**Background**
System integrators who automate factories and warehouses need a driverless pallet stacker: a forklift that finds its own way, takes pallets from the floor and sets them in racks. They add it to fleets run by their own traffic software. When a job goes wrong, someone on foot must be able to take over and drive, steer and lift by hand.

**Goals**
- Carry 1,600 kg at a load centre of 600 mm.
- Set pallets down with the forks at 2,600 mm, within ±20 mm sideways.
- Drive at 1.3 m/s or more, climb short 5% ramps laden, and stop laden from full speed within 1.5 m.
- Lift the rated load at 80 mm/s or more.
- Cross floor steps of 8 mm.
- Work for six hours on a charge, from 24 V.
- Last for 200,000 rated lifts to full height.

**Constraints**
- Pallets are 800 × 1,200 mm to EN 13698-1, taken from the 800 mm side, where the bottom is open between the boards. The two openings are 100 mm high, and measure 600 mm over both, with a 145 mm block between them. Pallets stand 100 mm apart.
- With the forks down: at most 2,350 mm long, 1,250 mm wide and 2,200 mm high. Own mass at most 1,600 kg.
- Dry indoor floors, 5 to 40 °C, people on foot nearby. ISO 3691-4 applies to driverless work and ISO 3691-1 to work by hand.
- 300 trucks a year, at a middle price: cost counts, but a standing truck costs the user more.
- The maker is a truck builder that cuts, folds, machines, welds and paints metal. It has outside suppliers for castings, forgings, plastics, rubber, gears, heat treatment, electronics, hydraulics and drives.

The designer's answer:

**What the pallet decides**

I start with balance. A counterbalanced truck would take any pallet. At the length limit, forks of about 1,120 mm leave 1,230 mm of body, so its centre of mass lies some 615 mm from the carriage face. At the mass limit that is 1,600 kg at 615 mm against 1,600 kg at 600 mm, which leaves no margin. The truck needs legs under the load. Legs outside the pallet don't fit in gaps of 100 mm, so they go into the openings, under the forks.

That sets a tight stack: leg top at 77 mm, underside of the fork's deck at 80, fork top at 86, in an opening of 100. The forks are 560 mm wide overall, and 580 over their reinforced heels, in 600.

With the centre of mass about 300 mm from the carriage face toward the body (an estimate), the laden truck puts about 11 kN on its body end and 9 kN on each leg. A hollow 120 × 55 leg with 6 mm walls would see about 205 MPa at its root, beside welds. A solid bar gives 9,000 N × 790 mm / 60,500 mm³ = 118 MPa, so I saw the legs from solid S355. One small roller a leg would be overloaded, since an 85 mm polyurethane roller carries 700 kg. Two on a rocker carry 4.5 kN each, and ±6° of rocking follows a 10 mm step.

The forks are folded from 6 mm S355. Each carries 7.85 kN at 600 mm. Just past the heel, 195 mm out, the folded sheet alone would reach about 330 MPa. A 20 mm bar welded inside each wall brings that to about 100 MPa, and there even three times the load stays under yield. A 170 mm window in each deck lets the load rollers stand up through it when the forks are down.

**Lifting high from a low truck**

One fixed mast would have to be taller than the 2,600 mm lift, against a limit of 2,200. Two stages do it: the inner mast rises 1,419 mm, and two leaf chains double that at the carriage. Each chain carries about 8.6 kN and breaks at 67.

The navigation lidar sits on top, in front of the mast, and its window starts at 1,941 mm. With the forks at 370 mm the inner rails end at 1,890, below its view. Rails 190 mm longer would hold all the carriage rollers at full lift, but would stand in that view. So I let the top pair run out. The middle pair then works with two heel rollers 236 mm below it, which run on tracks of wear steel. The price is roller load: about 25 kN each.

Two cylinders stand outside the rails, which leaves the middle to chains and carriage. Payload and carriage count twice: 2 × 17.3 + 1.7 kN = 36 kN. On two 40 mm rams that is 14.4 MPa, under the 18 MPa relief setting. At 50 mm/s the rams take 7.5 l/min and 1.8 kW, which a 2.5 kW pack gives. The rams are hollow, stand on the mast's feet and feed the barrels above, so the hoses never move. A rupture valve sits in each port. A clear polycarbonate sheet between the fixed ties keeps the operator's hands out of the mast without hiding the load.

**A drive wheel beside the tiller**

One steered drive wheel does both jobs. A wheel on the centreline would bring its 256 mm slewing bearing into the tiller's housing, unless the body grew. I set the wheel 160 mm to one side and put a sprung castor on the other.

Traction: a 5% ramp and 2% of rolling resistance need 2,060 N × 0.115 m = 237 N m. The motor's 7.3 N m through 24:1 gives 160 N m continuously and about 430 at peak, enough for a short ramp. At 3,000 rpm the 230 mm wheel runs at 1.5 m/s.

Steering: turning the standing wheel, with about 7 kN on a 75 mm tyre, takes some 130 N m. A 1.27 N m servo through 40:1 and a 95:19 gear pair gives about 200. A 25 mm deck plate carries the slewing bearing. The motor's cables come down along the steering axis, so that steering only twists them.

The tiller isn't coupled to the wheel. A sensor under its spindle commands the same servo, so the computer never swings an arm at a bystander. A second sensor allows hand travel only between 12° and 73° of tilt from the arm's upper stop.

**Seeing and stopping**

Two laser scanners sit on the bumper's front corners, above a contact edge. Photoelectric sensors sit in the tips of legs and forks. Scanners, contact edge and stop buttons act through a two-channel safety controller, which opens the traction and pump contactors and drops the brake. The steering stays live, so the truck doesn't swerve. The brake's 16 N m gives 3.3 kN at the tyre, or 1.1 m/s² on 3,000 kg: 1.0 m from 1.5 m/s, plus about 0.3 m of reaction.

**Making 300 a year**

At this number most of the truck is laser-cut plate, folded and welded: mostly S355 for chassis, mast and forks, and mostly S235 or DC01 for bumper, head and side boxes. Mast rails are rolled channel sawn to length. Bores that must be in line are reamed after welding. Hood and lid are thermoformed ABS, because injection tools of that size wouldn't pay; this asks for draft and generous radii. The small tiller head needs closed grips, wells and bosses, so it is moulded. The tiller's foot joins neck, cheeks and pin bores in one lump, and is investment-cast.

I buy gearbox, wheel, motor, brake, slewing bearing, castor, power pack, battery and all sensors as units.

**Putting it together, and taking it apart**

Chassis, both masts and carriage are welded in jigs and painted. Running gear and drive follow. The outer mast goes in with its cylinders. The carriage enters the inner mast from below, and both are lowered into the outer one. Then come pack, hoses, panel, tiller, hood, bumper and sensor head. Each carriage lead runs in its own groove of the chain sheave, kept taut by a spring. Each leg lead is potted in a groove along the leg.

The battery goes in last, slung by its eyes, sideways over the side plate and down into its bay, and is changed the same way. For a new load roller, the leg sensor's lead is laid aside, the two pivots are drawn and the rocker is lifted out of the leg; then two spring pins free the roller's axle. Two 2.5 mm shims over the castor are removed as the drive tyre wears.

**The check**

- 1,600 kg at 600 mm: met by calculation for forks, legs, chains and rams. Even as a pinned column of bare ram, 3,070 mm long, each cylinder buckles only at π² × 210,000 × 117,800 / 3,070² = 26 kN, against 18. Under the middle rollers it isn't shown: my estimate leaves only 8%, and an off-centre pallet is still to be checked there, as told below.
- Fork height: met, 2,924 mm.
- Pallet: met, 86 mm high in 100 and 580 mm wide at the widest in 600, with 188 mm between the heels for the 145 mm block.
- Size: met in driverless work, 2,133 × 1,134 × 2,000 mm with the tiller up. With the tiller lowered for driving by hand, the length is missed, at about 2,670 mm. I ask the buyer: may the limit count with the tiller up?
- Mass: met, 1,400 kg.
- Speed: met on the level with the body ahead, 1.5 m/s. Missed in driverless travel toward the forks, at 0.3 m/s, and down a 5% ramp, at 1.1, for the reasons below. Ramp: met on torque; grip missed with the castor on a bump, as reckoned below, and otherwise to be tested. Over a sharp crest the screws under the rams clear the floor by only about 2 mm, and that on a new drive tyre. Wear of 5 mm, which the castor's shims allow for, lowers them by 5 × 840 / 1,312 = 3 mm and they strike, so the mast's feet must sit higher. The lowered carriage hangs 16 mm above the floor and would just touch. A pallet leaves the floor only after 14 mm of lift, and at the foot of a ramp its far end, 510 mm past the rockers' pivots, dips by 510 × 0.05 = 26 mm. So the computer lowers the forks fully only at a pallet and otherwise drives with them 60 mm up, which leaves 60 − 14 − 26 = 20 mm, and by hand the truck only creeps with them lower.
- Stopping: 1.3 m on the level by calculation, to be tested. Down a 5% ramp it would take about 2.1 m from full speed, so a slope sensor on the far side plate has the safety controller hold the truck to 1.1 m/s there: 1.1² / (2 × 0.62) + 0.22 = 1.2 m, to be tested. The computer also slows before each ramp on its map. By hand the truck can still roll onto a ramp at full speed, and until it has slowed, the 1.5 m are missed. To cure both, full speed must drop to 1.3 m/s and the brake must give at least (1.3² / (2 × 1.24) + 0.49) × 3,000 × 0.115 / 24 = 17 N m; whether the tyre grips that well is to be tested.
- Lift speed: 100 mm/s by calculation, to be tested laden.
- 8 mm steps: to be tested when rolling; rockers and castor have the travel. Missed laden from a standstill: the two leading load rollers need 2 × 4.5 kN × 0.72 = 6.5 kN of push, and the drive gives 3.7. The computer then backs the truck off for a run-up; by hand the operator must. Whether that will do, the buyer has yet to say.
- 24 V: met. Six hours: 4.3 kWh allows a mean of 720 W, to be tested on a real route.
- 200,000 lifts: I estimate 250,000 for the worst roller weld, to be tested.
- ±20 mm: missed on a 1% side slope. At full height the castor starts to give there, and I estimate 5 to 17 mm of lean, which may leave only 3 mm for steering error. The lock below has to cure that. On level floor: to be tested.
- 5 to 40 °C: to be tested.
- ISO 3691-4 and 3691-1: missed for driverless travel toward the forks, and otherwise to be tested. Only the tip sensors watch there, and they are no safety scanners, so the safety controller holds driverless travel that way to 0.3 m/s. It still needs a safety scanner, whose view past the pallet has to be worked out.
- Price: not costed.

Three trade-offs are mine. The sprung castor keeps the drive wheel on the floor, but costs side stiffness: I expect the laden truck at full lift to tip at about 4.5% of side slope. With the forks high, a lock must hold the castor's spring solid, which also cuts the lean at the rack. How to lock it on a fork that swivels has to be worked out. A bump could then lift the drive wheel and its brake off the floor, so the truck may only creep, on flat floor, and must pass a tilt test. With the castor on a 10 mm bump on the ramp, the drive wheel may keep only 3.7 kN, and then needs a friction of 0.56. A castor spring that gives 1 kN earlier must leave it 4.7, which needs 2.06 / 4.7 = 0.44. But the castor bears 11 × 160 / 400 = 4.4 kN on level floor, and at full lift reaches its 6 kN at 1% of side slope. A spring that gives from 5 kN on would do so at (5 − 4.4) / (6 − 4.4) = 0.4%, so it has to come with the lock. And near full lift the middle rollers press at an estimated 695 MPa. A rail of S355 would first yield at 635, so the inner rails are of S420, which raises that to 635 × 420 / 355 = 751. That is only 8% above my estimate, so the pressure under an off-centre pallet must still be checked, and I will inspect the track. If it comes out above 751, the rails need strips of wear steel there too.

**Easily tipped, and blind past its pallet**

The model below doesn't have the castor lock, earlier spring, fork-side scanner, stronger brake, lower full speed and higher mast feet yet. Until all six are in, and they, the slope sensor and the S420 rails are tested, no truck is released.

design.py (build123d, millimetres) builds the pieces and their assembly, and ends with product, the parts list, where each made piece names the folder of its shop programs. Its other words: bodies: what moves as one, the first standing still; joins: how the copies of a body hold; joints: a tree, each at 0 in the pose drawn; stops: copies that meet at the end of a range; loops: pins that close a linkage; couples: gears, screws, belts and cables; rolls: how it runs on the floor; springs: their two ends; cables: drawn only; order: each copy with the way it comes from, and how far; show: about six seconds of the product at work; along: threaded on before the wire is fixed; carries: the load of its use; yearly: how many are made in a year; spec: the ratings, loads, sizes and flows of such a product; drives: what moves each axis; tools: tool points with their payload; unit: two parts of one bought reducer or screw. Part 1 of 6:

FILE: design.py
"""Autonomous pallet stacker for 1,600 kg. x runs from the carriage face to the fork tips; the near side is -y."""
import functools
import math

from build123d import *


SIDES = (-1, 1)
UP, DOWN, REAR, FRONT, FAR, NEAR = (0, 0, 1), (0, 0, -1), (1, 0, 0), (-1, 0, 0), (0, 1, 0), (0, -1, 0)
PITCH = {3: 0.5, 4: 0.7, 5: 0.8, 6: 1, 8: 1.25, 10: 1.5, 12: 1.75, 16: 2}  # ISO 261, coarse
CLEAR = {3: 3.4, 4: 4.5, 5: 5.5, 6: 6.6, 8: 9, 10: 11, 12: 13.5, 16: 17.5}  # ISO 273, medium
CIRCLIP = {8: (7.6, 0.8, 1.5), 16: (15.2, 1, 2.2), 25: (23.9, 1.2, 3), 35: (33, 1.5, 3.9), 40: (37.5, 1.75, 4.4)}  # DIN 471: groove, thickness, width
WASHER, LARGE_WASHER = (6.4, 12, 1.6), (5.3, 15, 1.2)  # ISO 7089 M6, ISO 7093 M5
DOG = {6: (4, 3), 10: (7, 5)}  # ISO 4028: diameter and length of the point
PANEL_HOLE = 22.3  # IEC 60947-5-1
PRESS, RUN, SEAT = 0.06, 0.06, 0.01  # added to a pressed shaft, taken off a running one, and a bearing's interference (k5, N7)
BOND = 0.02  # the play of h6 in H8, which retaining compound fills
EDGE_BREAK = (0.2, 0.5)  # all cut edges of sheet and plate are broken by this much, to ISO 13715; they are drawn square


def grid(w, h, x=0, y=0):
    return [(x + a * w / 2, y + b * h / 2) for a in SIDES for b in SIDES]


def circle(d, count, start=0, x=0, y=0):
    return [(x + d / 2 * math.cos(a), y + d / 2 * math.sin(a)) for a in (math.radians(start + 360 * k / count) for k in range(count))]


def tan(degrees):
    return math.tan(math.radians(degrees))


# Forks, for open pallets to EN 13698-1
FORK_L, FORK_W, FORK_H, FORK_T, FORK_BEND = 1122, 180, 55, 6, 9
FORK_Y = 190
PAYLOAD, LOAD_X = 1600, 600
LOAD = 9.81 * PAYLOAD
FORK_LOW, FORK_TOP, FORK_HIGH = 86, 370, 2924  # top face: lowered, as drawn, raised
STROKE, RISE = (FORK_HIGH - FORK_LOW) / 2, (FORK_TOP - FORK_LOW) / 2  # of the inner mast: in all, as drawn
TAPER_X, TIP_ANGLE, TIP_CHEEK_L, NOSE_X, NOSE_T = 965, 18, 125, 1086, 15
FORK_HOLE, FORK_NOTCH_X = (940, -36), 430
WINDOWS, WINDOW_W = ((551, 587), (603, 773)), 100
FORK_BAR_L, FORK_BAR_T = 538, 20  # stiffens each wall from inside, and is welded to the deck too
FORK_BAR_HOLES = [(x, -14) for x in (90, 290, 490)]  # screws hold the bar on the mill's plate
ROOT_LAND, ROOT_BEVEL = 2, 45  # the deck is bevelled from above and the bars from both sides, for a full butt weld on the carriage plate
ROOT_RIB_Y, ROOT_RIB_T = 98, 20
HEEL_L, HEEL_T, HEEL_DROP, HEEL_BEVEL, HEEL_LAND = 195, 6, 70, 12, 0.3
GUSSET_L, GUSSET_W, GUSSET_T, GUSSET_Z = 105, 4, 4, -36  # 580 over the gussets, in the pallet's 600 mm opening
TIP_LEAD, CONDUIT_X, CONDUIT = (FORK_Y - 78, -30), -30, (8, 12, 890)  # in the fork's neutral axis
TIP_SENSOR_SCREWS = [(NOSE_X + 9, s * 14) for s in SIDES]

# Legs and load rollers
LEG_W, LEG_H, LEG_R, LEG_TOP, LEG_END = 120, 55, 3, 77, 592
LEG_Z = LEG_TOP - LEG_H / 2
LEG_GROOVE = 6  # for the tip sensor's lead, which is potted in it
LEG_TUNNEL = (110, 17)  # length and depth of the groove where it dips under the cheek
TAIL_HOLE, TAIL_HOLE_Y, TAIL_HOLE_DEPTH = 33, 40, 9
PIVOT_X, ROLLER_D, ROLLER_W, ROLLER_PITCH = 690, 85, 70, 96
AXLE_Z = ROLLER_D / 2
ROLLER_BEARING, AXLE_PIN = (20, 47, 14), (4, 36)  # 6204, and a spring pin to ISO 8752
SHIM_T, ROCKER_T, ROCKER_H, ROCKER_TAIL, ROCK = 2, 10, 40, 104, 6  # rocks far enough for a 10 mm sill
ROCKER_OUT = ROLLER_W / 2 + SHIM_T + ROCKER_T
CHEEK_T, CHEEK_OUT, CHEEK_TOP, PIVOT_SEAT, PIVOT_SUNK = 15, 64, LEG_TOP - 1, 25, 1
CHEEK_LAP, LAP_BEVEL, LAP_BEVEL_L = 50, 8, 39  # the cheeks lie in rebates of the leg, with a bevelled seam above and below
PIVOT_D, PIVOT_BUSH, PIVOT_FLANGE, PIVOT_PLAY = 20, 23, (30, 1.5), 0.04  # f7 in a flanged bush to ISO 3547
PIVOT_SCREW, PIVOT_GROOVE = (6, 25), (20, 4.2)  # a set screw to ISO 4028 bears on the groove's floor
LEG_NOSE, NOSE_Z, NOSE_H, NOSE_RECESS = (792, 838), 50, 36, (26, 56, 3, 6)
MODULE_L, MODULE_W, MODULE_SCREW_X, MODULE_SCREW_Z = 87, 104, 72, 16.9
MODULE_SCREWS, MODULE_WALL, MODULE_PLUG, LEG_LEAD = [(s * 26, -3) for s in SIDES], 4, 30, (38, 6)
MODULE_R, MODULE_INNER_R = 6, 2.5
TIP_SPACER = (7, 12, MODULE_L - MODULE_WALL)

# Chassis
BODY_Y, SIDE_T = 400, 12
BAY_Y = BODY_Y - SIDE_T
BODY_REAR, SILL_Z, SHOULDER_Z = -168, 45, 731
SKIRT_X, SKIRT_SEAM, SKIRT_TOP, SKIRT_LOW, SKIRT_LEAN, SKIRT_R, SKIRT_T = -858, -676, 288, 58, 17, 160, 12
SIDE_EDGE, HOSE_NOTCH = 5, (-228, 85)  # with the bumper off, a spanner reaches the cylinder's hose nut through the notch
SIDE_RIM = [(BODY_REAR, SHOULDER_Z), (-636, 838, 125), (-653, SKIRT_TOP, 20), (SKIRT_SEAM, SKIRT_TOP)]
SIDE_OUTLINE = [(HOSE_NOTCH[0], SILL_Z), (*HOSE_NOTCH, 10), (BODY_REAR, HOSE_NOTCH[1]), *SIDE_RIM,
                (SKIRT_SEAM + (SKIRT_TOP - SILL_Z) * tan(SKIRT_LEAN), SILL_Z)]
SLING_HOLES = [(-193, 703), (-193, 120)]
FLUTE_X, FLUTE_Z, FLUTE_W, FLUTE_DEPTH, FLUTE_R = -400, (240, 660), 28, 3.5, 3
FLOOR_Z, FLOOR_T, TONGUE_X, TONGUE_Y = LEG_TOP, 25, -100, (138, 200)
BAY_Z, BAY_TOP, BULKHEAD_T = FLOOR_Z + FLOOR_T, 735, 20
FRONT_WALL, REAR_WALL = -483, -248  # front faces of the bulkheads
HARNESS_Y, HARNESS_Z = 350, 640
DECK_Z, DECK_T, DECK_FRONT, DECK_WAY = 270, 25, -832, (-560, 90)  # top of the drive deck
GUARD_X, GUARD_T, GUARD_Z = -108, 5, (88, 727)
CLEAT, CLEAT_X, CLEAT_SCREWS = (300, 20, 20), -385, [(s * 120, 0) for s in SIDES]

# Bumper
BUMPER_X, BUMPER_Y, BUMPER_R, BUMPER_REAR = -1011, 567, 300, -158
BUMPER_Z, BUMPER_T = 85, 20
EDGE_T, EDGE_H, EDGE_RAIL_T, RIM_T, RIM_H = 15, 38, 7, 6, 45
RIM_IN = EDGE_T + EDGE_RAIL_T + RIM_T
RIM_Z, EDGE_SCREW_DROP = BUMPER_Z - RIM_H / 2, 10
EDGE_SCREWS_X, EDGE_SCREWS_Y = (-220, -640), (-180, 180)
OUTRIGGER, OUTRIGGER_X = (340, 100, 20), -415
OUTRIGGER_Y, OUTRIGGER_SCREWS = BODY_Y + OUTRIGGER[1] / 2, (-130, 0, 130)
SCANNER_X, SCANNER_Y, SCANNER_TURN = -848, 410, 45
SCAN_W, SCAN_D, SCAN_H, SCAN_SKIRT, STAND_T, SCAN_GUARD_T, SCANNER_Z = 110, 108, 227, 117, 5, 2, 104
STAND_SCREWS, SCANNER_SCREWS, SCAN_LEAD_X, SCAN_LEAD_Z = [(0, s * 32) for s in SIDES], [(s * 25, 180) for s in SIDES], -66, 70
SCAN_WINDOW, SCAN_WINDOW_Z = (26, 34), 142  # shows the scanner's status lamps

# Side boxes: middle (x, z), then length, height, depth, sheet
LONG_BOX_AT, LONG_BOX = (-392, BUMPER_Z + 97), (448, 194, 130, 3)
SMALL_BOX_AT, SMALL_BOX, SMALL_FLANGE = (-237, 385), (138, 154, 132, 2), 26
SMALL_BOX_SCREWS = [(x, s * 92) for s in SIDES for x in (-56, -32, 32, 56)]
FAR_BOX_AT, FAR_BOX = (CLEAT_X, 398), (400, 484, 120, 2)
GAUGE_X, KEY_X, MODE_X, CONTROLS_Y, GAUGE_D = -305, -385, -445, 465, 52
LONG_BOX_WAY, FAR_BOX_WAY, SIDE_WAY_D = (-530, 190), (-512, 590), 50  # cable ways in the side plates
CHARGE_Y, CHARGE_BLOCK, CONTACT, CONTACT_PITCH = -465, (90, 160, 12), (70, 36, 8), 56
CONTACT_SLEEVE, CABLE_LUG_T, CABLE_LUG_END, LUG_WASHER = (9, 16, 25), 3, (0, 17, 30), (8.4, 18, 2)
CONTACT_SCREWS, BLOCK_SCREWS = [(s * 20, 0) for s in SIDES], [(0, s * 68) for s in SIDES]
WIRE_X, WIRE_Y, WIRE_HOLE, ENCODER_LEAD_Y = -212, -520, 10, -490  # wire and arm pass the stop button at 100 mm, the gap for a hand of ISO 13854
PLUG_D, PLUG_IN, SOCKET_D = 12, 8.5, 16  # M12 x 1 plugs and sockets to IEC 61076-2-101
PLUG_SLOT, PLUG_WAY = 24, 26  # the encoder's box slides on over the fitted plug, which comes up through the long box's grommet

# Hood and lid
HOOD_SEAM, HOOD_LOW, COVER_Y, COVER_DRAFT, HOOD_WALL, LID_WALL = -530, 292, 386, 2.6, 3.5, 3
HOOD_TOP, HOOD_FACE, HOOD_FOOT, HOOD_R, HOOD_EDGE, HOOD_CROWN, HOOD_BULGE = 852, -729, -752, 225, 26, 24, 6  # flat enough for the lowered tiller at full lock
STEP_X, STEP_Z, STEP_R, STEP_EDGE = -868, 350, 125, 10
GROOVE_X, GROOVE_R, GROOVE_LEAN = -697, 130, 7
POCKET_AT, POCKET_D = (-688, 55, 718), 56
STEP_POSTS, STEP_POST_L, STEP_BUFFER = [(-815, s * 175) for s in SIDES], 66, (20, 10, 6, 15)  # the step rests on them
POST_D, SMALL_POST_D, POST_STUD, SPANNER_HOLE = 20, 16, 12, 4
LID_REAR, LID_REAR_Z, LID_EDGE = -232, 788, 14
LID_GAP = 2.5  # its trimmed edge stays clear of the bulkheads, so that it always seats on its posts
PEN_TRAY, PEN_X, PEN_Z, COVER_RIM, COVER_GAP = (70, 140), -462, 832, 6, 0.5
LID_SCREWS = [(FRONT_WALL + BULKHEAD_T / 2, s * 90) for s in SIDES]
PAPER_TRAY, PAPER_Z = [(-445, -335, 14), (-272, -335, 14), (-272, 215, 8), (-292, 215, 8)], 786

# Drive, steering and castor
DRIVE_X, DRIVE_Y, WHEEL_D, WHEEL_W = -622, -160, 230, 75
HELICAL_RATIO, BEVEL_RATIO, LAYSHAFT_Y, HELICAL_Z, CROWN_Y = 3, 8, 54, (246, 268), (-78, -62.5)
WHEEL_SCREWS = circle(75, 5, 90)
SLEW_D, SLEW_RACE, SLEW_BORE, SLEW_H, SLEW_STEP = 256, 212, 150, 24, 4
SLEW_SCREWS, MOTOR_SCREWS, BRAKE_SCREWS = circle(236, 8, 22.5), circle(172, 6), circle(112, 3)
STEERING_STOPS = [(28, s * 121) for s in SIDES]  # the gearbox's lug meets them at 95 degrees
MODULE, RING_TEETH, PINION_TEETH, GEAR_W, BACKLASH = 2.5, 95, 19, 20, 0.15
GEAR_Z = DECK_Z + SLEW_STEP + SLEW_H
MOTOR_Z, MOTOR_D, MOTOR_H, MOTOR_FLANGE, SHAFT_D, BRAKE_H = GEAR_Z + GEAR_W, 150, 232, 12, 20, 48
SPEED_Z, SPEED_H, SPEED_HUB, SPEED_SCREWS = MOTOR_Z + MOTOR_H + BRAKE_H, 26, 30, [(0, s * 35) for s in SIDES]  # the safe speed encoder sits on the brake
SERVO_Y = DRIVE_Y - MODULE * (RING_TEETH + PINION_TEETH) / 2
SERVO_Z, SERVO_PLATE_T, SERVO_PILOT = 332, 10, 60
SERVO_SCREWS, SERVO_POSTS = grid(64, 64), [(s * 72, -22) for s in SIDES]
ANGLE_TEETH, ANGLE_GEAR_W, ANGLE_SCREWS = 38, 10, [(s * 57, 0) for s in SIDES]  # the steering sensor's pinion runs on the ring gear
ANGLE_Y = DRIVE_Y + MODULE * (RING_TEETH + ANGLE_TEETH) / 2
KEY_W, KEY_L, KEY_OUT = 6, 16, 12.8  # DIN 6885
CASTOR_X, CASTOR_Y, CASTOR_D, CASTOR_W, CASTOR_H, TRAIL = -605, 240, 140, 50, 240, 40
CASTOR_PLATE, CASTOR_SCREWS = (175, 140), grid(140, 105)
CASTOR_SHIM_T = (DECK_Z - DECK_T - CASTOR_H) / 2  # two shims, which come out as the drive tyre wears
CASTOR_PIVOT, CASTOR_SPRING_Z, CASTOR_SWING = (-85, -86), (-77, -36), 4.6  # 10 mm at the wheel

# Tiller
TILLER_X, TILLER_Z, TILLER_LEAN, TILLER_DOWN = -784, 470, 10, 95
NOSE_D, NOSE_LOW, NOSE_SHOULDER, NOSE_RIM, NOSE_TOP, NOSE_WELL = 160, 22, 72, 128, 98, 104  # the bearing housing stands through the hood's step; heights from the deck
DRAIN_AT = (-35, 21)  # of the well, through housing and deck
STEP_CUTS = ((TILLER_X, NOSE_RIM + 5), (STEP_X + 10, 92))  # x and diameter
SWIVEL_BEARING, HOUSING_H, HOUSING_FOOT = (25, 47, 12), 68, 96  # 6005
HOUSING_SCREWS, SENSOR_SCREWS, SENSOR_RING = circle(76, 3, 60), [(27, s * 24) for s in SIDES], (25.05, 33, 12)
STOP_R, STOP_D, STOP_L, STOP_IN, STOP_Z = 36, 10, 32, 19, 346
STOP_DOWELS = [(-STOP_D, s * math.sqrt(STOP_R ** 2 - STOP_D ** 2)) for s in SIDES]
FOOT_Z, FOOT_W, FOOT_NECK, FOOT_CUP, SPINDLE_GRIP, LEAD_BORE = 354, 86, 56, (408, 440), 35, 13
DOG_Z, DOG_SCREW = 20, (10, 20)  # two set screws to ISO 4028 clamp the foot and clock it in the spindle's cross hole
ARM_TUBE, ARM_Z = (45, 40, 2, 4), (75, 540)
LUG_T, LUG_R, LUG_TOP, TILT_PIN, TILT_BUSH = 10, 18, 115, 16, 18
LUG_OUT = ARM_TUBE[1] / 2 + LUG_T
CAM_LOW, DRIVING_TILT = 15, (12, 73)  # a lobe of the lug faces the tilt sensor only between these tilts; beyond them the brake falls in
TILT_SENSOR_Y, TILT_SENSOR_H, TILT_SENSOR_SEAT, TILT_SENSOR_SCREWS = (8, LUG_OUT), 10.5, 7, [(0, 11.5), (0, 18)]
SPRING_FOOT, SPRING_ARM, SPRING_PIN = (-13, -20), (12, 222), 8  # the gas spring's eyes from the tilt pin
SPRING_EYE_T, SPRING_SPACER = 10, (8.2, 11, 12.5)
BUFFERS, BUFFER = [(-42, s * 24) for s in SIDES], (10, 8, 4, 10)
LUG_STOP_X, BUFFER_GIVE = (-29, -22), 2  # a nose on each lug lands here on the foot, once the buffers have given by this angle
HEAD_ROWS = [(478, -28, 32, 27), (530, -31, 48, 32), (590, -35, 65, 44), (650, -40, 69, 49), (710, -45, 60, 43), (752, -32, 24, 32)]  # z, x0, x1, half width
HEAD_WALL, HEAD_SEAM, HEAD_BOLT_Z, HEAD_SCREWS = 3.5, -10, 520, [(0, 570), (-31, 691), (31, 691)]
HEAD_DRAFT, HEAD_ROOT = 3, 2  # the draft on which the mould shuts in the slots, and the radius of the inside corners
HEAD_BOLT_WELL, HEAD_SCREW_WELL, HEAD_BOSS, HEAD_PILOT = 16, 9, 8.4, 3.3
HEAD_BOLT_X = ARM_TUBE[0] / 2 + HEAD_WALL
NECK_GROOVE = (25.5, 495)
GRIP_D, GRIP_PATH = 28, [(20, 716), (165, 706), (150, 612), (15, 566)]
SWITCH_X, TRAVEL_Z, HEAD_BUTTONS, CREEP_AT, CREEP_TOP = 14, 670, [(-20, 630), (20, 630), (0, 660)], (34, 10), 752
BELLY_X, BELLY_TOP, BELLY_W, BELLY_SILL = -58, 768, 44, 699  # the belly pad caps the head's end, and is pushed in at 45 degrees to the arm

# Mast
RAIL_D, RAIL_W, RAIL_T, INNER_W, INNER_T = 106, 52, 14, 70, 16
MAST_X, MAST_Y, MAST_Z, MAST_TOP = -155, 328, 47, 1880
CLIP_IN, CLIPS_Z = 6, (880, 1110, 1340)  # of the harness
PANE_Y, PANE_Z, PANE_T, PANE_NOTCH = 335, (737, 1421), 6, (45, 36)  # the clear mast guard closes the gap between the fixed ties, as ISO 3691-1 asks
PANE_SPACER, PANE_SCREWS_Z = (5.3, 10, 12), (757, 1030, 1303)
INNER_X, INNER_Y, INNER_Z, INNER_TOP = -151, 273, 27 + RISE, 1890
LEAD_IN, LEG_NOTCH = (10, 3), (55, 50)  # length and depth, at the top and the foot of the inner rails' flanges
MAST_FRONT, INNER_FRONT = MAST_X - RAIL_D / 2, INNER_X - RAIL_D / 2
TIE_T, TIE_H, TIE_Y, MAST_FOOT_T = 20, 140, 317, 20
TIE_X = MAST_FRONT - TIE_T
TIES_Z, TOP_TIE_Z, TIE_SCREWS = (BAY_Z + TIE_H / 2, 650), (1422, 1556), grid(480, 70)
INNER_TIE_T, INNER_TIE_H, INNER_TIES_Z = 12, 120, (INNER_Z + 150, INNER_Z + 470)
MAST_ROLLER, CARRIAGE_ROLLER, HEEL_ROLLER = (77.6, 38, 32), (73.6, 54, 44), (66, 28, 22)  # diameter, width, width of the inner ring
STUB_D, HEEL_STUB_D, STUB_SPIGOT, MAST_SHIM = 40, 35, 46, 2.5  # each shim pack is made up from 0 to 5 mm, for 0.5 of side play
STUB_TAIL, MAST_STUB_TAIL, STUB_ROOT, STUB_FILLET = 18, 10, 4, 1.5  # the spigot's end and its weld's root, behind the plate's face; the shoulder's radius
INNER_ROLLERS, CARRIAGE_ROLLERS = (61, 395), (56, 200, 390)  # the carriage's top pair runs out at full lift
HEEL_ROLLER_Y, HEEL_ROLLER_Z = 283, -36  # these take over on hard tracks before the top pair runs out
TRACK, TRACK_Y, TRACK_DROP, TRACK_LAND, TRACK_BEVEL = (280, 32, 4), 261, 240, 1.5, 6  # length, width, thickness; its top end from the rail's
HEEL_ROLLER_X = INNER_X + (RAIL_D + HEEL_ROLLER[0]) / 2 + TRACK[2]
YOKE_Z, YOKE_T, YOKE_FRONT = 1842, 40, -318
YOKE_GUSSET, YOKE_GUSSET_Y = (50, 60, 20), 264
SHEAVE_X, SHEAVE_Z, SHEAVE_R, SHEAVE_RIM, SHEAVE_W, SHEAVE_PIN, SHEAVE_BUSH = -203, 1772, 60, 134, 54, 25, 28
KEEPER_D = 8
KEEPERS = circle(SHEAVE_RIM + KEEPER_D + 4, 3, 30)[:2]  # two pins and the yoke keep chain and lead in their grooves
CHAIN_T, CHAIN_PITCH, CHAIN_PIN, CHAIN_GROOVE = 15, 15.875, 6, 25  # leaf chain BL544, ISO 4347: 23.2 mm over its pins
CHAIN_Y, FORK_LEAD_Y, SHEAVE_Y, HANGER_T = 142, TIP_LEAD[0], 104, 12
HANGERS_Y = (SHEAVE_Y - 1, SHEAVE_Y + SHEAVE_W + 1 + HANGER_T)
SHEAVE_SPAN = SHEAVE_W + 2 + 2 * HANGER_T
ANCHOR_Z, ANCHOR_T, ANCHOR_FRONT, ANCHOR_NECK, ANCHOR_EYE = 1445, 25, -302, 93, 17  # a new chain of 109 pitches leaves 58 mm, or 3.4%, to take up
TENSION_X, TENSION_Z, TENSION_SPRING, TENSION_EYE = -252, (1430, 1517), (1.2, 12), 5  # a spring keeps each carriage lead taut: its two eyes, its wire and diameter
LEAD_CLIP_AT, LEAD_CLIP_Z, LEAD_CLIP_EAR = (-286, 30), 5.3, (11.5, 1.8)

# Lift cylinders, of the plunger type: the barrels rise with the yoke, and oil comes up the hollow rams
RAM_X, RAM_Y, BORE, BARREL_D, RAM_D, RAM_BORE, OIL_WAY = -150, 361, 50, 60, 40, 20, 8.5
RAM_THREAD, GLAND_THREAD, FINE, STUD_L = 22, 52, 1.5, 20
O_RING_SEAT, O_RING_LEAD, O_RING_LAND = (23, 6.5), (1.8, 20), 2.5  # diameter and depth; length and angle of its lead-in to ISO 3601-2; the foot's land under the ring
RAM_FOOT_H, RAM_SPIGOT, RAM_WASHER = 35, 20, (10.5, 28, 4)
PORT_Z, PORT_FACE, PORT_D, PORT_PITCH = 15, 26, 16.66, 1.337  # G3/8 on a flat sealing face, ISO 1179
BLEED_Z, BLEED_FACE, BLEED_FLAT = 18, 28, 16
PORT_SEAL, BLEED_SEAL = (17.3, 19.6, 23.8, 2), (6.7, 8, 11, 1)  # bonded seals: bore of the lip and of the ring, diameter, thickness
GLAND_Z, GLAND_H, GLAND_SCREW, GLAND_IN, CAP_H, CAP_IN = 86 + RISE, 26, 20, 48, 40, 8
COLLAR_H, COLLAR_SPIGOT = 32, (54, 6)
BARREL_Z = GLAND_Z + GLAND_H + COLLAR_H
BARREL_L = YOKE_Z - CAP_H - BARREL_Z
PISTON_Z = GLAND_Z - RISE + GLAND_H + GLAND_IN + STROKE
PISTON_L = YOKE_Z - RISE - CAP_H - CAP_IN - PISTON_Z
RAM_Z = MAST_Z + RAM_FOOT_H
RAM_L = PISTON_Z - RAM_Z
ROD_SEAL_Z, ROD_GUIDE_Z, GUIDE_RING_Z, GUIDE_W = 11, 32, PISTON_L - 15, 10

# Carriage: heights from the forks' top face
CARRIAGE_Y, CARRIAGE_H, CARRIAGE_T = 320, 425, 25
SIDE_BAR_T, TOP_BAR_T, ROLLER_PLATE_T, ROLLER_PLATE_Y = 20, 15, 25, 200
CHAIN_BAR_Z, CHAIN_BAR_T = 40, 20
OVERRUN = 4  # past full lift, until the chain bar meets the sheave hangers
HOOP_X, HOOP_Y, HOOP_D, HOOP_WALL, HOOP_H, HOOP_R = -45, 318, 32, 2.5, 530, 80
WIRE_ARM_T, WIRE_ARM_H, WIRE_ARM_RISE, WIRE_ARM_FOOT, WIRE_ARM_END = 10, 30, 30, (-335, -260), -290
SEATED_Z, SEATED_D, SEATED_SCREWS = 25, 30, [(s * 26, 0) for s in SIDES]  # the load-seated sensor faces the pallet's deck

# Head
BRACKET_X, BRACKET_T, BRACKET_Z, WING_TOP, WING_T = -350, 8, 1422, 1682, 10
WING_TAB = (1530, 1660)
WING_LUG_Z, WING_LUG_L, WING_PIN_X, WING_PIN, WING_PITCH = 1538, 60, -267, (6, 30), 34
WING_PINS = [(WING_PIN_X, z) for z in (ANCHOR_Z + ANCHOR_T / 2, WING_LUG_Z)]
WING_SCREWS = [(x + s * WING_PITCH / 2, z) for x, z in WING_PINS for s in SIDES]
WING_SHIM_T = MAST_Y - WING_T - TIE_Y
SHELF_Z, SHELF_FRONT, BULGE_X, BULGE_Y = 1848, -528, -574, 105
COVER_REAR, COVER_HALF, COVER_H, COVER_WALL = -368, 312, 92, 3
COVER_SCREWS = [(-445, s * 230) for s in SIDES]
COVER_LUG, COVER_LUG_X, FACE_SCREW_X, FACE_SCREW_Y, FACE_SCREW_Z = (20, 22, 10), SHELF_FRONT + 4.8, SHELF_FRONT + 1, 200, 14  # the lugs steady the cover's front
LIDAR_X, LIDAR_D, LIDAR_NECK, LIDAR_H, LIDAR_TOP, LIDAR_SCREWS = -462, 134, 74, 132, 152, circle(54, 3)
LIDAR_SOCKET = 10  # hangs through the shelf, where a hand reaches it
CAMERA_Y, CAMERA_KNEE, CAMERA_ARM_T, CAMERA_REACH = 250, (-539, 1876), 5, 56
CAMERA_ARM_SCREWS, CAMERA_SCREWS = [(-480, 0), (-505, 0)], [(s * 12, 0) for s in SIDES]
STOP_BOX_AT, STOP_BOX, STOP_PITCH = (-266, 1512), (88, 146, 52), 68
STOP_WALL, STOP_BOX_SCREWS = 3, [(s * 27, 0) for s in SIDES]
CASE_Z, CASE = 1597, (610, 338, 130, 2)
CASE_SCREWS, CASE_WAY = grid(540, 250), (0, -125)
BEZEL_REAR, BEZEL_X, BEZEL_T, BEZEL_R, BEZEL_GAP = -462, -533, 2, 40, 1
BEZEL_SCREW_X, BEZEL_SCREW_Y, CHIN_Y = -471, 215, 160
SCREEN, SCREEN_Z, BUTTON_Z, BUTTON_D = (330, 216), 1622, 1482, 19
BUTTONS_Y = [60 * k for k in range(-2, 3)]
FAN_X, FAN_Z, FAN, FAN_H, FAN_SCREWS = -418, 1655, 60, 25, grid(50, 50)
FILTER_AT, FILTER, FILTER_SCREWS = (-410, 240), (92, 92, 7), grid(78, 78)
SERVICE_AT = (-380, 165)
ANTENNA_X, ANTENNA_Y, SHELF_WAY_Y = -425, 278, 120
PLATE_T = 6
BOARD, BOARD_T, BOARD_AT, BOARD_LIFT = (120, 80), 1.6, (-175, -60), 10
BOARD_HOLES = grid(BOARD[0] - 10, BOARD[1] - 10)
BOARD_PLUGS = {"supply": (-44, -32), "stop loop": (-28, -32), "far stop": (0, -32), "near stop": (22, -32), "computer": (-44, 32), "buttons": (-24, 32),
               "far lamp": (6, 32), "near lamp": (22, 32), "fan": (38, 32)}  # pin 1 of each

# Battery, power pack and electric units
BATTERY, BATTERY_X, STRAP_Y, STRAP_PITCH, STRAP_T = (205, 624, 300), -356, 250, 45, 6  # lifted over the side plate, it leaves 300 mm under the head for a jib
BATTERY_Z, CRADLE_PITCH, CRADLE_T = BAY_TOP - BATTERY[2], 140, 12
PACK_Y, PACK_Z, PACK_SCREWS = 275, 510, [(s * 78, 14) for s in SIDES]
PACK_PORTS, PACK_PORT_Z, PACK_STUDS, PACK_TOP, VALVE_AT = [(-28, s * 96) for s in SIDES], -45, [(-92, s * 25) for s in SIDES], 214, (-205, -25)
HOSE_D, HOSE_Z, HOSE_CLIP_Z, HOSE_CLIP_EAR = 12, 335, 8.3, (15, 1.8)
HOSE_CLIPS_AT = [(80, DOWN), (-250, UP)]  # y, and the way of the ear: they hold the near cylinder's hose on the bulkhead, clear of the ring gear
PANEL_AT, PANEL = (45, 525), (240, 360)
PANEL_SCREWS = grid(PANEL[0] - 24, PANEL[1] - 24)
UNIT_FOOT, STUD_OUT, BATTERY_PLUG_Y = 5, 8, 135
UNITS = {  # what carries it, its middle there, and its width, height and depth
    "Traction controller": ("panel", (35, 87), (120, 165, 58)),
    "Steering controller": ("panel", (35, -110), (120, 130, 45)),
    "Minus busbar": ("panel", (38, -20), (130, 36, 40)),
    "Main contactor": ("panel", (-72, 50), (84, 56, 62)),
    "Traction contactor": ("panel", (-72, -10), (84, 56, 62)),
    "Pump contactor": ("panel", (-72, -124), (70, 56, 62)),
    "Fuse holder": ("panel", (-72, 132), (84, 40, 40)),
    "Steering fuse": ("panel", (-72, -80), (76, 24, 30)),
    "Pump fuse": ("panel", (-72, -53), (76, 24, 30)),
    "Charge fuse": ("panel", (-72, 95), (76, 24, 30)),
    "Horn": ("bulkhead", (150, 690), (76, 60, 30)),
    "Computer": ("case", (50, 35), (230, 170, 62)),
    "Ethernet switch": ("case", (-175, 65), (130, 80, 32)),
    "Inertial sensor": ("case", (110, -110), (64, 40, 22)),
    "Radio": ("case", (230, 10), (84, 110, 30)),
    "Safety controller": ("far", (-370, 470), (150, 110, 85)),
    "Converter": ("far", (-370, 320), (180, 100, 50)),
    "Slope sensor": ("far", (-330, 225), (80, 60, 40)),
    "Charge contactor": ("near", (-330, 180), (70, 56, 62)),
    "Height encoder": ("near", SMALL_BOX_AT, (100, 110, 127)),
}
STUDS = {"Traction controller": 5, "Steering controller": 5, "Minus busbar": 4, "Main contactor": 2, "Traction contactor": 2, "Pump contactor": 2, "Charge contactor": 2,
         "Fuse holder": 2, "Steering fuse": 2, "Pump fuse": 2, "Charge fuse": 2}


# ---------------------------------------------------------------- features

def outline(*corners):
    """A sketch through (x, y) corners; a third number rounds that corner."""
    with BuildSketch() as sketch:
        turn = sum(a[0] * b[1] - b[0] * a[1] for a, b in zip(corners, corners[1:] + corners[:1]))
        Polygon(*[c[:2] for c in corners[::1 if turn > 0 else -1]], align=None)
        for x, y, radius in (c for c in corners if len(c) == 3):
            fillet(sketch.vertices().sort_by_distance((x, y, 0))[0], radius)
    return sketch.sketch


def both_sides(*corners):
    """An outline that is symmetric about the x axis, from the corners of its +y half."""
    return outline(*corners, *[(c[0], -c[1], *c[2:]) for c in corners[::-1]])


def oblong(x, y, radius=0):
    return outline(*[(a, b, radius)[:3 if radius else 2] for a, b in ((x[0], y[0]), (x[1], y[0]), (x[1], y[1]), (x[0], y[1]))])


def folded(path, t, radius):
    """The section of a sheet that is bent along this centre line."""
    with BuildSketch() as sketch:
        with BuildLine():
            FilletPolyline(*path, radius=radius + t / 2)
        trace(line_width=t)
    return sketch.sketch


def span(size, middle=0):
    return middle - size / 2, middle + size / 2


def pad(sketch, z, plane=Plane.XY, mode=Mode.ADD):
    extrude(plane.offset(z[0]) * sketch, z[1] - z[0], dir=plane.z_dir, mode=mode)


def block(x, y, z, radius=0, plane=Plane.XY, mode=Mode.ADD):
    pad(oblong(x, y, radius), z, plane, mode)


def pocket(x, y, z, radius=0, plane=Plane.XY):
    block(x, y, z, radius, plane, Mode.SUBTRACT)


def boss(d, z, points=((0, 0),), plane=Plane.XY, mode=Mode.ADD):
    with Locations(*[plane.location * Pos(x, y, sum(z) / 2) for x, y in points]):
        Cylinder(d / 2, abs(z[1] - z[0]), mode=mode)


def holes(d, z, points=((0, 0),), plane=Plane.XY):
    boss(d, z, points, plane, Mode.SUBTRACT)


def blind_holes(d, depth, points, plane):
    """Drilled into the face that lies in the plane, with the drill's point."""
    holes(d, (-depth, 0), points, plane)
    with Locations(*[plane.location * Pos(x, y, -depth) * Rot(180, 0, 0) for x, y in points]):
        Cone(d / 2, 0, 0.3 * d, align=(Align.CENTER, Align.CENTER, Align.MIN), mode=Mode.SUBTRACT)


def tapped_holes(d, depth, points, plane):
    holes(d, (-depth, 0), points, plane)
    blind_holes(round(d - PITCH[d], 1), depth + 3 * PITCH[d], points, plane)


def sunk_holes(d, depth, points, plane):
    """For ISO 10642 screws."""
    with Locations(*[plane.location * Pos(x, y) for x, y in points]):
        CounterSinkHole(CLEAR[d] / 2, 1.12 * d, depth, 90)


def drafted(sketch, plane, depth, angle=1, mode=Mode.ADD):
    """Narrows as it leaves the plane; a negative angle widens."""
    extrude(plane * sketch, depth, dir=plane.z_dir, taper=angle, mode=mode)


def cones(d, depth, points, plane, mode=Mode.ADD):
    """Moulded bosses and wells, which widen by one degree a side from the plane on."""
    with Locations(*[plane.location * Pos(x, y, depth / 2) for x, y in points]):
        Cone(d / 2, d / 2 + depth * tan(1), depth, mode=mode)


def bevel(x, y, size, plane):
    """Breaks the edge at this y of a face by 45 degrees; at its start it runs out as the cutter leaves it."""
    tip, reach = y + math.copysign(1, y), size + 1
    pad(outline((tip, -reach), (tip + reach, 0), (tip - reach, 0)), x, Plane(plane.location * Plane.YZ.location), Mode.SUBTRACT)
    with Locations(plane.location * Pos(x[0], tip) * Rot(180, 0, 0)):
        Cone(reach, 0, reach, align=(Align.CENTER, Align.CENTER, Align.MIN), mode=Mode.SUBTRACT)


def creases(part):
    faces = {}
    for face in part.faces():
        for edge in face.edges():
            faces.setdefault(edge, []).append(face)
    sharp = []
    for edge, (a, *others) in faces.items():
        middle = edge @ 0.5
        m, n = a.normal_at(middle), (others or [a])[0].normal_at(middle)
        if m.dot(n) < 0.99:
            sharp.append(edge)
    return sharp


def hexagon(flats, z, mode=Mode.ADD):
    pad(outline(*circle(flats / math.cos(math.pi / 6), 6)), z, mode=mode)


def spin(*profile, mode=Mode.ADD):
    """Revolves (diameter, z) corners about z; a third number chamfers that corner."""
    with BuildSketch() as sketch:
        add(outline(*[(c[0] / 2, c[1]) for c in profile]))
        for d, z, edge in (c for c in profile if len(c) == 3):
            chamfer(sketch.vertices().sort_by_distance((d / 2, z, 0))[0], edge)
    revolve(Plane.XZ * sketch.sketch, Axis.Z, mode=mode)


def tray(w, h, depth, t, walls=(0, 90, 180, 270)):
    """A folded box with its bottom on z = 0, and a wall toward each of these angles."""
    block(span(w - 4 * t), span(h - 4 * t), (0, t))
    for angle in walls:
        out, long = (w / 2, h) if angle % 180 == 0 else (h / 2, w)
        plane = Plane(Rot(0, 0, angle) * Plane.XZ.location)
        pad(folded([(out - 4 * t, t / 2), (out - t / 2, t / 2), (out - t / 2, depth)], t, t), span(long - 4 * t), plane)
        block((out - t, out), (3 * t, depth), span(long - 2 * t - 0.6), plane=plane)


def gear_outline(teeth):
    """Involute teeth of 20 degrees, with a tooth on +x."""
    pitch = MODULE * teeth / 2
    base, root, tip = pitch * math.cos(math.radians(20)), pitch - 1.25 * MODULE, pitch + MODULE
    start = max(base, root)

    def involute(r):
        angle = math.acos(min(base / r, 1))
        return math.tan(angle) - angle

    def point(r, tooth, flank):
        angle = 2 * math.pi * tooth / teeth + flank * ((math.pi * MODULE / 2 - BACKLASH) / (2 * pitch) + involute(pitch) - involute(r))
        return r * math.cos(angle), r * math.sin(angle)

    edges = []
    for k in range(teeth):
        for flank in SIDES:
            edges += [Edge.make_three_point_arc(*[point(r, k, flank) for r in (a, (a + b) / 2, b)]) for a, b in ((start, pitch), (pitch, tip))]
            if start > root:
                edges.append(Edge.make_line(point(root, k, flank), point(start, k, flank)))
        edges += [Edge.make_line(point(tip, k, -1), point(tip, k, 1)), Edge.make_line(point(root, k, 1), point(root, k + 1, -1))]
    return Face(Wire(edges))


def unit_holes(name):
    w, h, _ = UNITS[name][2]
    return grid(w - 12, h - 16) if w * h > 12000 else [(s * (w / 2 - 6), 0) for s in SIDES]


def unit_studs(name):
    """A controller has plus and minus in one row, and U, V, W in another. No stud takes more than two lugs."""
    (w, h, _), count = UNITS[name][2], STUDS[name]
    if count == 5:
        return [(24 * s, -h / 8) for s in SIDES] + [(32 * k, h / 4) for k in (-1, 0, 1)]
    return [((k / (count - 1) - 0.5) * (w - 44), h / 5) for k in range(count)]


def carried_holes(carrier):
    return [(x + u, y + v) for name, (on, (x, y), _) in UNITS.items() if on == carrier for u, v in unit_holes(name)]


def shifted(points, x, y):
    return [(x + u, y + v) for u, v in points]


# ---------------------------------------------------------------- places

def facing(at, way, x=None):
    return Plane(origin=at, x_dir=x or (FAR if way[0] else REAR), z_dir=way).location


def flanks(outer, t, x=0, y=0, z=0):
    """Two upright plates, sketched in (x, z), with their outer faces this far to each side of y."""
    return [facing((x, y + side, z), NEAR) for side in (t - outer, outer)]


def on(place, points, z=0):
    return [place * Pos(x, y, z) for x, y in points]


FLIP = Rot(180, 0, 0)
ORIGIN = Pos(0, 0, 0)
DRIVE = Pos(DRIVE_X, DRIVE_Y, 0)
WHEEL = facing((DRIVE_X, DRIVE_Y, WHEEL_D / 2), NEAR)
SERVO = Pos(DRIVE_X, SERVO_Y, 0)
PINION = SERVO * Pos(0, 0, GEAR_Z) * Rot(0, 0, -90)
ANGLE = Pos(DRIVE_X, ANGLE_Y, DECK_Z)
CASTOR = Pos(CASTOR_X, CASTOR_Y, CASTOR_H)
SWIVEL = Pos(TILLER_X, 0, 0)
ARM = Pos(TILLER_X, 0, TILLER_Z) * Rot(0, -TILLER_LEAN, 0)
SPRING_LOW = Vector(TILLER_X + SPRING_FOOT[0], 0, TILLER_Z + SPRING_FOOT[1])
SPRING_HIGH = (ARM * Pos(SPRING_ARM[0], 0, SPRING_ARM[1])).position
SPRING_WAY = (SPRING_HIGH - SPRING_LOW).normalized()
LIFT = Pos(0, 0, FORK_TOP)
FORKS = [LIFT * Pos(0, s * FORK_Y, 0) for s in SIDES]
WIRE_END = (WIRE_X, WIRE_Y, FORK_TOP + CARRIAGE_H + TOP_BAR_T + WIRE_ARM_RISE + WIRE_ARM_H / 2)
ROLLERS = [facing((PIVOT_X + k * ROLLER_PITCH / 2, s * FORK_Y, AXLE_Z), FAR) for s in SIDES for k in SIDES]
PIVOTS = [facing((PIVOT_X, s * FORK_Y, AXLE_Z), (0, k, 0)) for s in SIDES for k in SIDES]
ROCKERS = [at for s in SIDES for at in flanks(ROCKER_OUT, ROCKER_T, PIVOT_X, s * FORK_Y, AXLE_Z)]
MODULES = [Pos(LEG_NOSE[1], s * FORK_Y, NOSE_Z) for s in SIDES]
MAST_STUBS = [facing((MAST_X, s * INNER_Y, INNER_Z + z), (0, s, 0)) for s in SIDES for z in INNER_ROLLERS]
STUBS = [facing((INNER_X, s * ROLLER_PLATE_Y, FORK_TOP + z), (0, s, 0)) for s in SIDES for z in CARRIAGE_ROLLERS]
HEEL_STUBS = [facing((HEEL_ROLLER_X, s * HEEL_ROLLER_Y, FORK_TOP + HEEL_ROLLER_Z), (0, -s, 0)) for s in SIDES]
CLIPS = [facing((MAST_FRONT, MAST_Y - CLIP_IN, z), FRONT) for z in CLIPS_Z]
PANE_SEATS = [facing((MAST_FRONT, s * (MAST_Y - CLIP_IN), z), FRONT) for s in SIDES for z in PANE_SCREWS_Z]
LEAD_CLIPS = [facing((LEAD_CLIP_AT[0], s * LEAD_CLIP_AT[1], ANCHOR_Z + ANCHOR_T), UP, (0, s, 0)) for s in SIDES]
HOSE_CLIPS = [facing((FRONT_WALL, y, HOSE_Z), FRONT, ear) for y, ear in HOSE_CLIPS_AT]
LEAD_GLANDS = [(SHEAVE_X + SHEAVE_R, s * FORK_LEAD_Y) for s in SIDES]
SHEAVES = [facing((SHEAVE_X, s * SHEAVE_Y, SHEAVE_Z), (0, s, 0)) for s in SIDES]
RAMS = [Pos(RAM_X, s * RAM_Y, 0) for s in SIDES]
PORTS = [at * facing((-PORT_FACE, 0, MAST_Z + PORT_Z), FRONT) for at in RAMS]
BLEEDS = [at * facing((BLEED_FACE, 0, YOKE_Z - CAP_H + BLEED_Z), REAR) for at in RAMS]
ANCHORS = [Pos(SHEAVE_X + k * SHEAVE_R, s * CHAIN_Y, z) for k, z in ((-1, ANCHOR_Z), (1, FORK_TOP + CHAIN_BAR_Z)) for s in SIDES]
CHAIN_ENDS = [at * Pos(0, 0, neck + ANCHOR_EYE) for at, neck in zip(ANCHORS, (ANCHOR_NECK, ANCHOR_NECK, CHAIN_BAR_T, CHAIN_BAR_T))]
SCANNERS = [Pos(SCANNER_X, s * SCANNER_Y, BUMPER_Z) * Rot(0, 0, 180 - s * SCANNER_TURN) for s in SIDES]
CLEATS = [Pos(CLEAT_X, s * (BODY_Y + CLEAT[1] / 2), at[1] + k * (box[1] / 2 - box[3])) * Rot(90 - 90 * k, 0, 0)
          for s, at, box, k in ((-1, LONG_BOX_AT, LONG_BOX, 1), (1, FAR_BOX_AT, FAR_BOX, 1), (1, FAR_BOX_AT, FAR_BOX, -1))]
CHARGER = facing((LONG_BOX_AT[0] + LONG_BOX[0] / 2, CHARGE_Y, LONG_BOX_AT[1]), REAR)
CONTACTS = on(CHARGER, [(0, s * CONTACT_PITCH / 2) for s in SIDES], CHARGE_BLOCK[2])
CABLE_LUGS = [at * FLIP * Pos(0, 0, CONTACT_SLEEVE[2]) for at in CONTACTS]
ENCODER_Z = span(UNITS["Height encoder"][2][1], SMALL_BOX_AT[1])
ENCODER_PLUG = facing((SMALL_BOX_AT[0], ENCODER_LEAD_Y, ENCODER_Z[0] + PLUG_IN), DOWN)
ENCODER_SOCKET = facing((0, ENCODER_Z[0] - SMALL_BOX_AT[1], -BODY_Y - ENCODER_LEAD_Y), NEAR)
LIDAR_PLUG = facing((LIDAR_X, 0, SHELF_Z - LIDAR_SOCKET + PLUG_IN), DOWN, FAR)
CONTROLS = Pos(0, CONTROLS_Y, FAR_BOX_AT[1] + FAR_BOX[1] / 2)
EDGE_SCREWS = [facing((x, s * (BUMPER_Y - RIM_IN), -EDGE_SCREW_DROP), (0, -s, 0)) for s in SIDES for x in EDGE_SCREWS_X] + [
    facing((BUMPER_X + RIM_IN, y, -EDGE_SCREW_DROP), REAR) for y in EDGE_SCREWS_Y]
STOP_BOXES = [facing((STOP_BOX_AT[0], s * MAST_Y, STOP_BOX_AT[1]), (0, s, 0), (-s, 0, 0)) for s in SIDES]
STOPS = [box * Pos(0, -STOP_PITCH / 2, STOP_BOX[2]) for box in STOP_BOXES]
LAMPS = [box * Pos(0, STOP_PITCH / 2, STOP_BOX[2]) for box in STOP_BOXES]
CASE_BACK = facing((BRACKET_X, 0, CASE_Z), FRONT, NEAR)
CARRIERS = {"panel": facing((FRONT_WALL - PLATE_T, *PANEL_AT), FRONT, NEAR), "case": CASE_BACK * Pos(0, 0, CASE[3] + PLATE_T),
            "bulkhead": facing((FRONT_WALL, 0, 0), FRONT, NEAR), "near": facing((0, -BODY_Y, 0), NEAR), "far": facing((0, BODY_Y, 0), NEAR)}
UNIT_AT = {name: CARRIERS[carrier] * Pos(*at) * Rot(0, 180 * (carrier == "far"), 0) for name, (carrier, at, _) in UNITS.items()}
BOARD_SEAT = CARRIERS["case"] * Pos(*BOARD_AT)
FAN_SEAT = facing((FAN_X, -CASE[0] / 2, FAN_Z), NEAR)
FILTER_SEAT, SERVICE_SEAT = (facing((*at, CASE_Z - CASE[1] / 2), DOWN) for at in (FILTER_AT, SERVICE_AT))
BUTTONS = [facing((BEZEL_X, y, BUTTON_Z), FRONT) for y in BUTTONS_Y]
BEZEL_SCREWS = [facing((BEZEL_SCREW_X, s * BEZEL_SCREW_Y, CASE_Z + k * CASE[1] / 2), (0, 0, k)) for k in SIDES for s in SIDES]
ANTENNAS = [Pos(ANTENNA_X, s * ANTENNA_Y, CASE_Z + CASE[1] / 2) * Rot(0, 0, -90 * s) for s in SIDES]
CAMERA = Pos(CAMERA_KNEE[0], CAMERA_Y, CAMERA_KNEE[1]) * Rot(0, -135, 0) * Pos(CAMERA_REACH, 0, CAMERA_ARM_T / 2)


# ---------------------------------------------------------------- chassis

def side_plate(carrier, way, screws):
    with BuildPart() as plate:
        extrude(outline(*SIDE_OUTLINE), SIDE_T)
        holes(17, (0, SIDE_T), SLING_HOLES)
        holes(SIDE_WAY_D, (0, SIDE_T), [way])
        holes(5, (0, SIDE_T), carried_holes(carrier) + screws)
    return plate.part


def near_side_blank():
    return side_plate("near", LONG_BOX_WAY, shifted(SMALL_BOX_SCREWS, *SMALL_BOX_AT))


def far_side_blank():
    return side_plate("far", FAR_BOX_WAY, [])


def side_rim(plate, z):
    """The top and front edges of a side plate's face."""
    face = plate.faces().filter_by(Plane.XY).filter_by_position(Axis.Z, *span(0.2, z))[0]
    return face.outer_wire().edges().filter_by(lambda e: e.center().Y > SKIRT_TOP - 1 and e.center().X < BODY_REAR - 1)


def make_near_side_plate():
    with BuildPart() as plate:
        add(near_side_blank())
        fillet(side_rim(plate, SIDE_T), SIDE_EDGE)
        with BuildSketch(Plane.XY.offset(SIDE_T)):
            with Locations((FLUTE_X, sum(FLUTE_Z) / 2)):
                SlotCenterToCenter(FLUTE_Z[1] - FLUTE_Z[0], FLUTE_W, rotation=90)
        extrude(amount=-FLUTE_DEPTH, mode=Mode.SUBTRACT)
        fillet(plate.edges().filter_by_position(Axis.Z, *span(0.2, SIDE_T - FLUTE_DEPTH)), FLUTE_R)
    return plate.part


def make_far_side_plate():
    with BuildPart() as plate:
        add(far_side_blank())
        fillet(side_rim(plate, 0), SIDE_EDGE)
    return plate.part

def make_floor_plate():
    """Its tongues run on between the mast's rails, and stiffen the legs' roots. Its rear corners are cut away over the hose nuts."""
    edge, (inner, outer) = MAST_FRONT - 2, TONGUE_Y
    with BuildPart() as plate:
        extrude(both_sides((FRONT_WALL, BAY_Y), (HOSE_NOTCH[0], BAY_Y), (HOSE_NOTCH[0], MAST_Y, 10), (edge, MAST_Y), (edge, outer, 5), (TONGUE_X - 60, outer), (TONGUE_X, outer - 18, 8), (TONGUE_X, inner + 18, 8),
                           (TONGUE_X - 60, inner), (edge, inner, 20)), FLOOR_T)
    return plate.part


def make_front_bulkhead():
    top = Plane(facing((0, BAY_TOP, BULKHEAD_T / 2), FAR))
    with BuildPart() as plate:
        extrude(oblong(span(2 * BAY_Y), (BAY_Z, BAY_TOP)), BULKHEAD_T)
        holes(36, (0, BULKHEAD_T), [(HARNESS_Y, HARNESS_Z)])
        holes(8, (0, BULKHEAD_T), shifted(PANEL_SCREWS, *PANEL_AT) + [POCKET_AT[1:]])
        holes(10, (0, BULKHEAD_T), shifted(PACK_SCREWS, PACK_Y, PACK_Z))
        holes(5, (0, BULKHEAD_T), [(-y, z) for y, z in carried_holes("bulkhead")])
        holes(5, (0, BULKHEAD_T), [(y, HOSE_Z + ear[2] * HOSE_CLIP_EAR[0]) for y, ear in HOSE_CLIPS_AT])
        tapped_holes(8, 16, [(s * STRAP_Y, 0) for s in SIDES], top)
        tapped_holes(6, 14, [(y, 0) for _, y in LID_SCREWS], top)
    return plate.part


def make_rear_bulkhead():
    with BuildPart() as plate:
        extrude(oblong(span(2 * BAY_Y), (BAY_Z, BAY_TOP)), BULKHEAD_T)
        holes(36, (0, BULKHEAD_T), [(HARNESS_Y, HARNESS_Z)])
        holes(12, (0, BULKHEAD_T), [p for z in TIES_Z for p in shifted(TIE_SCREWS, 0, z)])
    return plate.part


def make_drive_deck():
    """Its top is z = 0. Hoses and cables rise through the notches at the bulkhead and past the cut corners."""
    through = (-DECK_T, 0)
    with BuildPart() as deck:
        pad(both_sides((FRONT_WALL, 345), (-530, 345, 12), (-530, BAY_Y), (-660, BAY_Y), (DECK_FRONT, 212)), through)
        holes(SLEW_RACE - 10, through, [(DRIVE_X, DRIVE_Y)])
        holes(40, through, [(TILLER_X, 0), DECK_WAY])
        holes(8, through, shifted(SLEW_SCREWS, DRIVE_X, DRIVE_Y) + shifted(HOUSING_SCREWS, TILLER_X, 0))
        holes(6, through, STEP_POSTS)
        holes(7, through, shifted([DRAIN_AT], TILLER_X, 0))
        holes(10, through, shifted(SERVO_POSTS, DRIVE_X, SERVO_Y) + shifted(STEERING_STOPS, DRIVE_X, DRIVE_Y) + shifted(CASTOR_SCREWS, CASTOR_X, CASTOR_Y))
        tapped_holes(5, 10, shifted(ANGLE_SCREWS, DRIVE_X, ANGLE_Y), Plane.XY)
        tapped_holes(4, 10, SENSOR_SCREWS, Plane(facing((TILLER_X, 0, -DECK_T), DOWN)))
    return deck.part


def make_skirt():
    """One plate, rolled at both corners about axes that lean back toward the floor."""
    lean = Plane(origin=(0, 0, SKIRT_TOP), x_dir=(1, 0, tan(SKIRT_LEAN)), z_dir=(-tan(SKIRT_LEAN), 0, 1))
    front, seam = (x * math.cos(math.radians(SKIRT_LEAN)) for x in (SKIRT_X, SKIRT_SEAM))
    with BuildPart() as form:
        pad(both_sides((seam, BODY_Y), (front, BODY_Y, SKIRT_R)), (-400, 400), lean)
        block((BUMPER_X, 0), span(2 * BUMPER_Y), (SKIRT_LOW, SKIRT_TOP), mode=Mode.INTERSECT)
    with BuildPart() as skirt:
        for face in form.faces().filter_by(lambda f: abs(f.normal_at().Z) < 0.9 and f.normal_at().X < 0.5):
            thicken(face, -SKIRT_T)
    return skirt.part


def make_leg():
    """Solid. Its end face is x = 0, and its groove lies on the truck's outside: the near leg is the far one turned over."""
    length, side, tongue = LEG_END - FRONT_WALL, LEG_W / 2, CHEEK_OUT - CHEEK_T
    with BuildPart() as leg:
        block(span(LEG_W), span(LEG_H), (-length, 0), LEG_R, Plane.YZ)
        blind_holes(TAIL_HOLE, TAIL_HOLE_DEPTH, [(-TAIL_HOLE_Y, 0)], Plane.YZ)
        for s in SIDES:
            seat = Plane(facing((0, s * tongue, 0), (0, s, 0)))
            pocket((-CHEEK_LAP, 0), span(LEG_H), (0, side - tongue), plane=seat)
            for edge in span(LEG_H):
                bevel((-LAP_BEVEL_L, 0), edge, LAP_BEVEL, seat)
        for run, depth in ((length, LEG_GROOVE), LEG_TUNNEL):
            with BuildSketch(Plane.XZ.offset(-side)):
                SlotCenterToCenter(2 * run, LEG_GROOVE)
            extrude(amount=depth, mode=Mode.SUBTRACT)
    return leg.part


def make_leg_cheek():
    low, high, root = 2 * LEG_Z - CHEEK_TOP, CHEEK_TOP, LEG_END - CHEEK_LAP
    tip = span(NOSE_H, NOSE_Z)
    with BuildPart() as cheek:
        extrude(outline((root, low), (PIVOT_X - 82, low, 30), (PIVOT_X - 45, 12, 60), (PIVOT_X + 45, 12, 60), (PIVOT_X + 90, tip[0], 30),
                        (LEG_NOSE[1], tip[0]), (LEG_NOSE[1], tip[1]), (PIVOT_X + 60, high), (root, high)), CHEEK_T)
        holes(PIVOT_SEAT, (0, CHEEK_T), [(PIVOT_X, AXLE_Z)])
        holes(PIVOT_SCREW[0], (-high, -AXLE_Z), [(PIVOT_X, CHEEK_T / 2)], Plane.XZ)
    return cheek.part
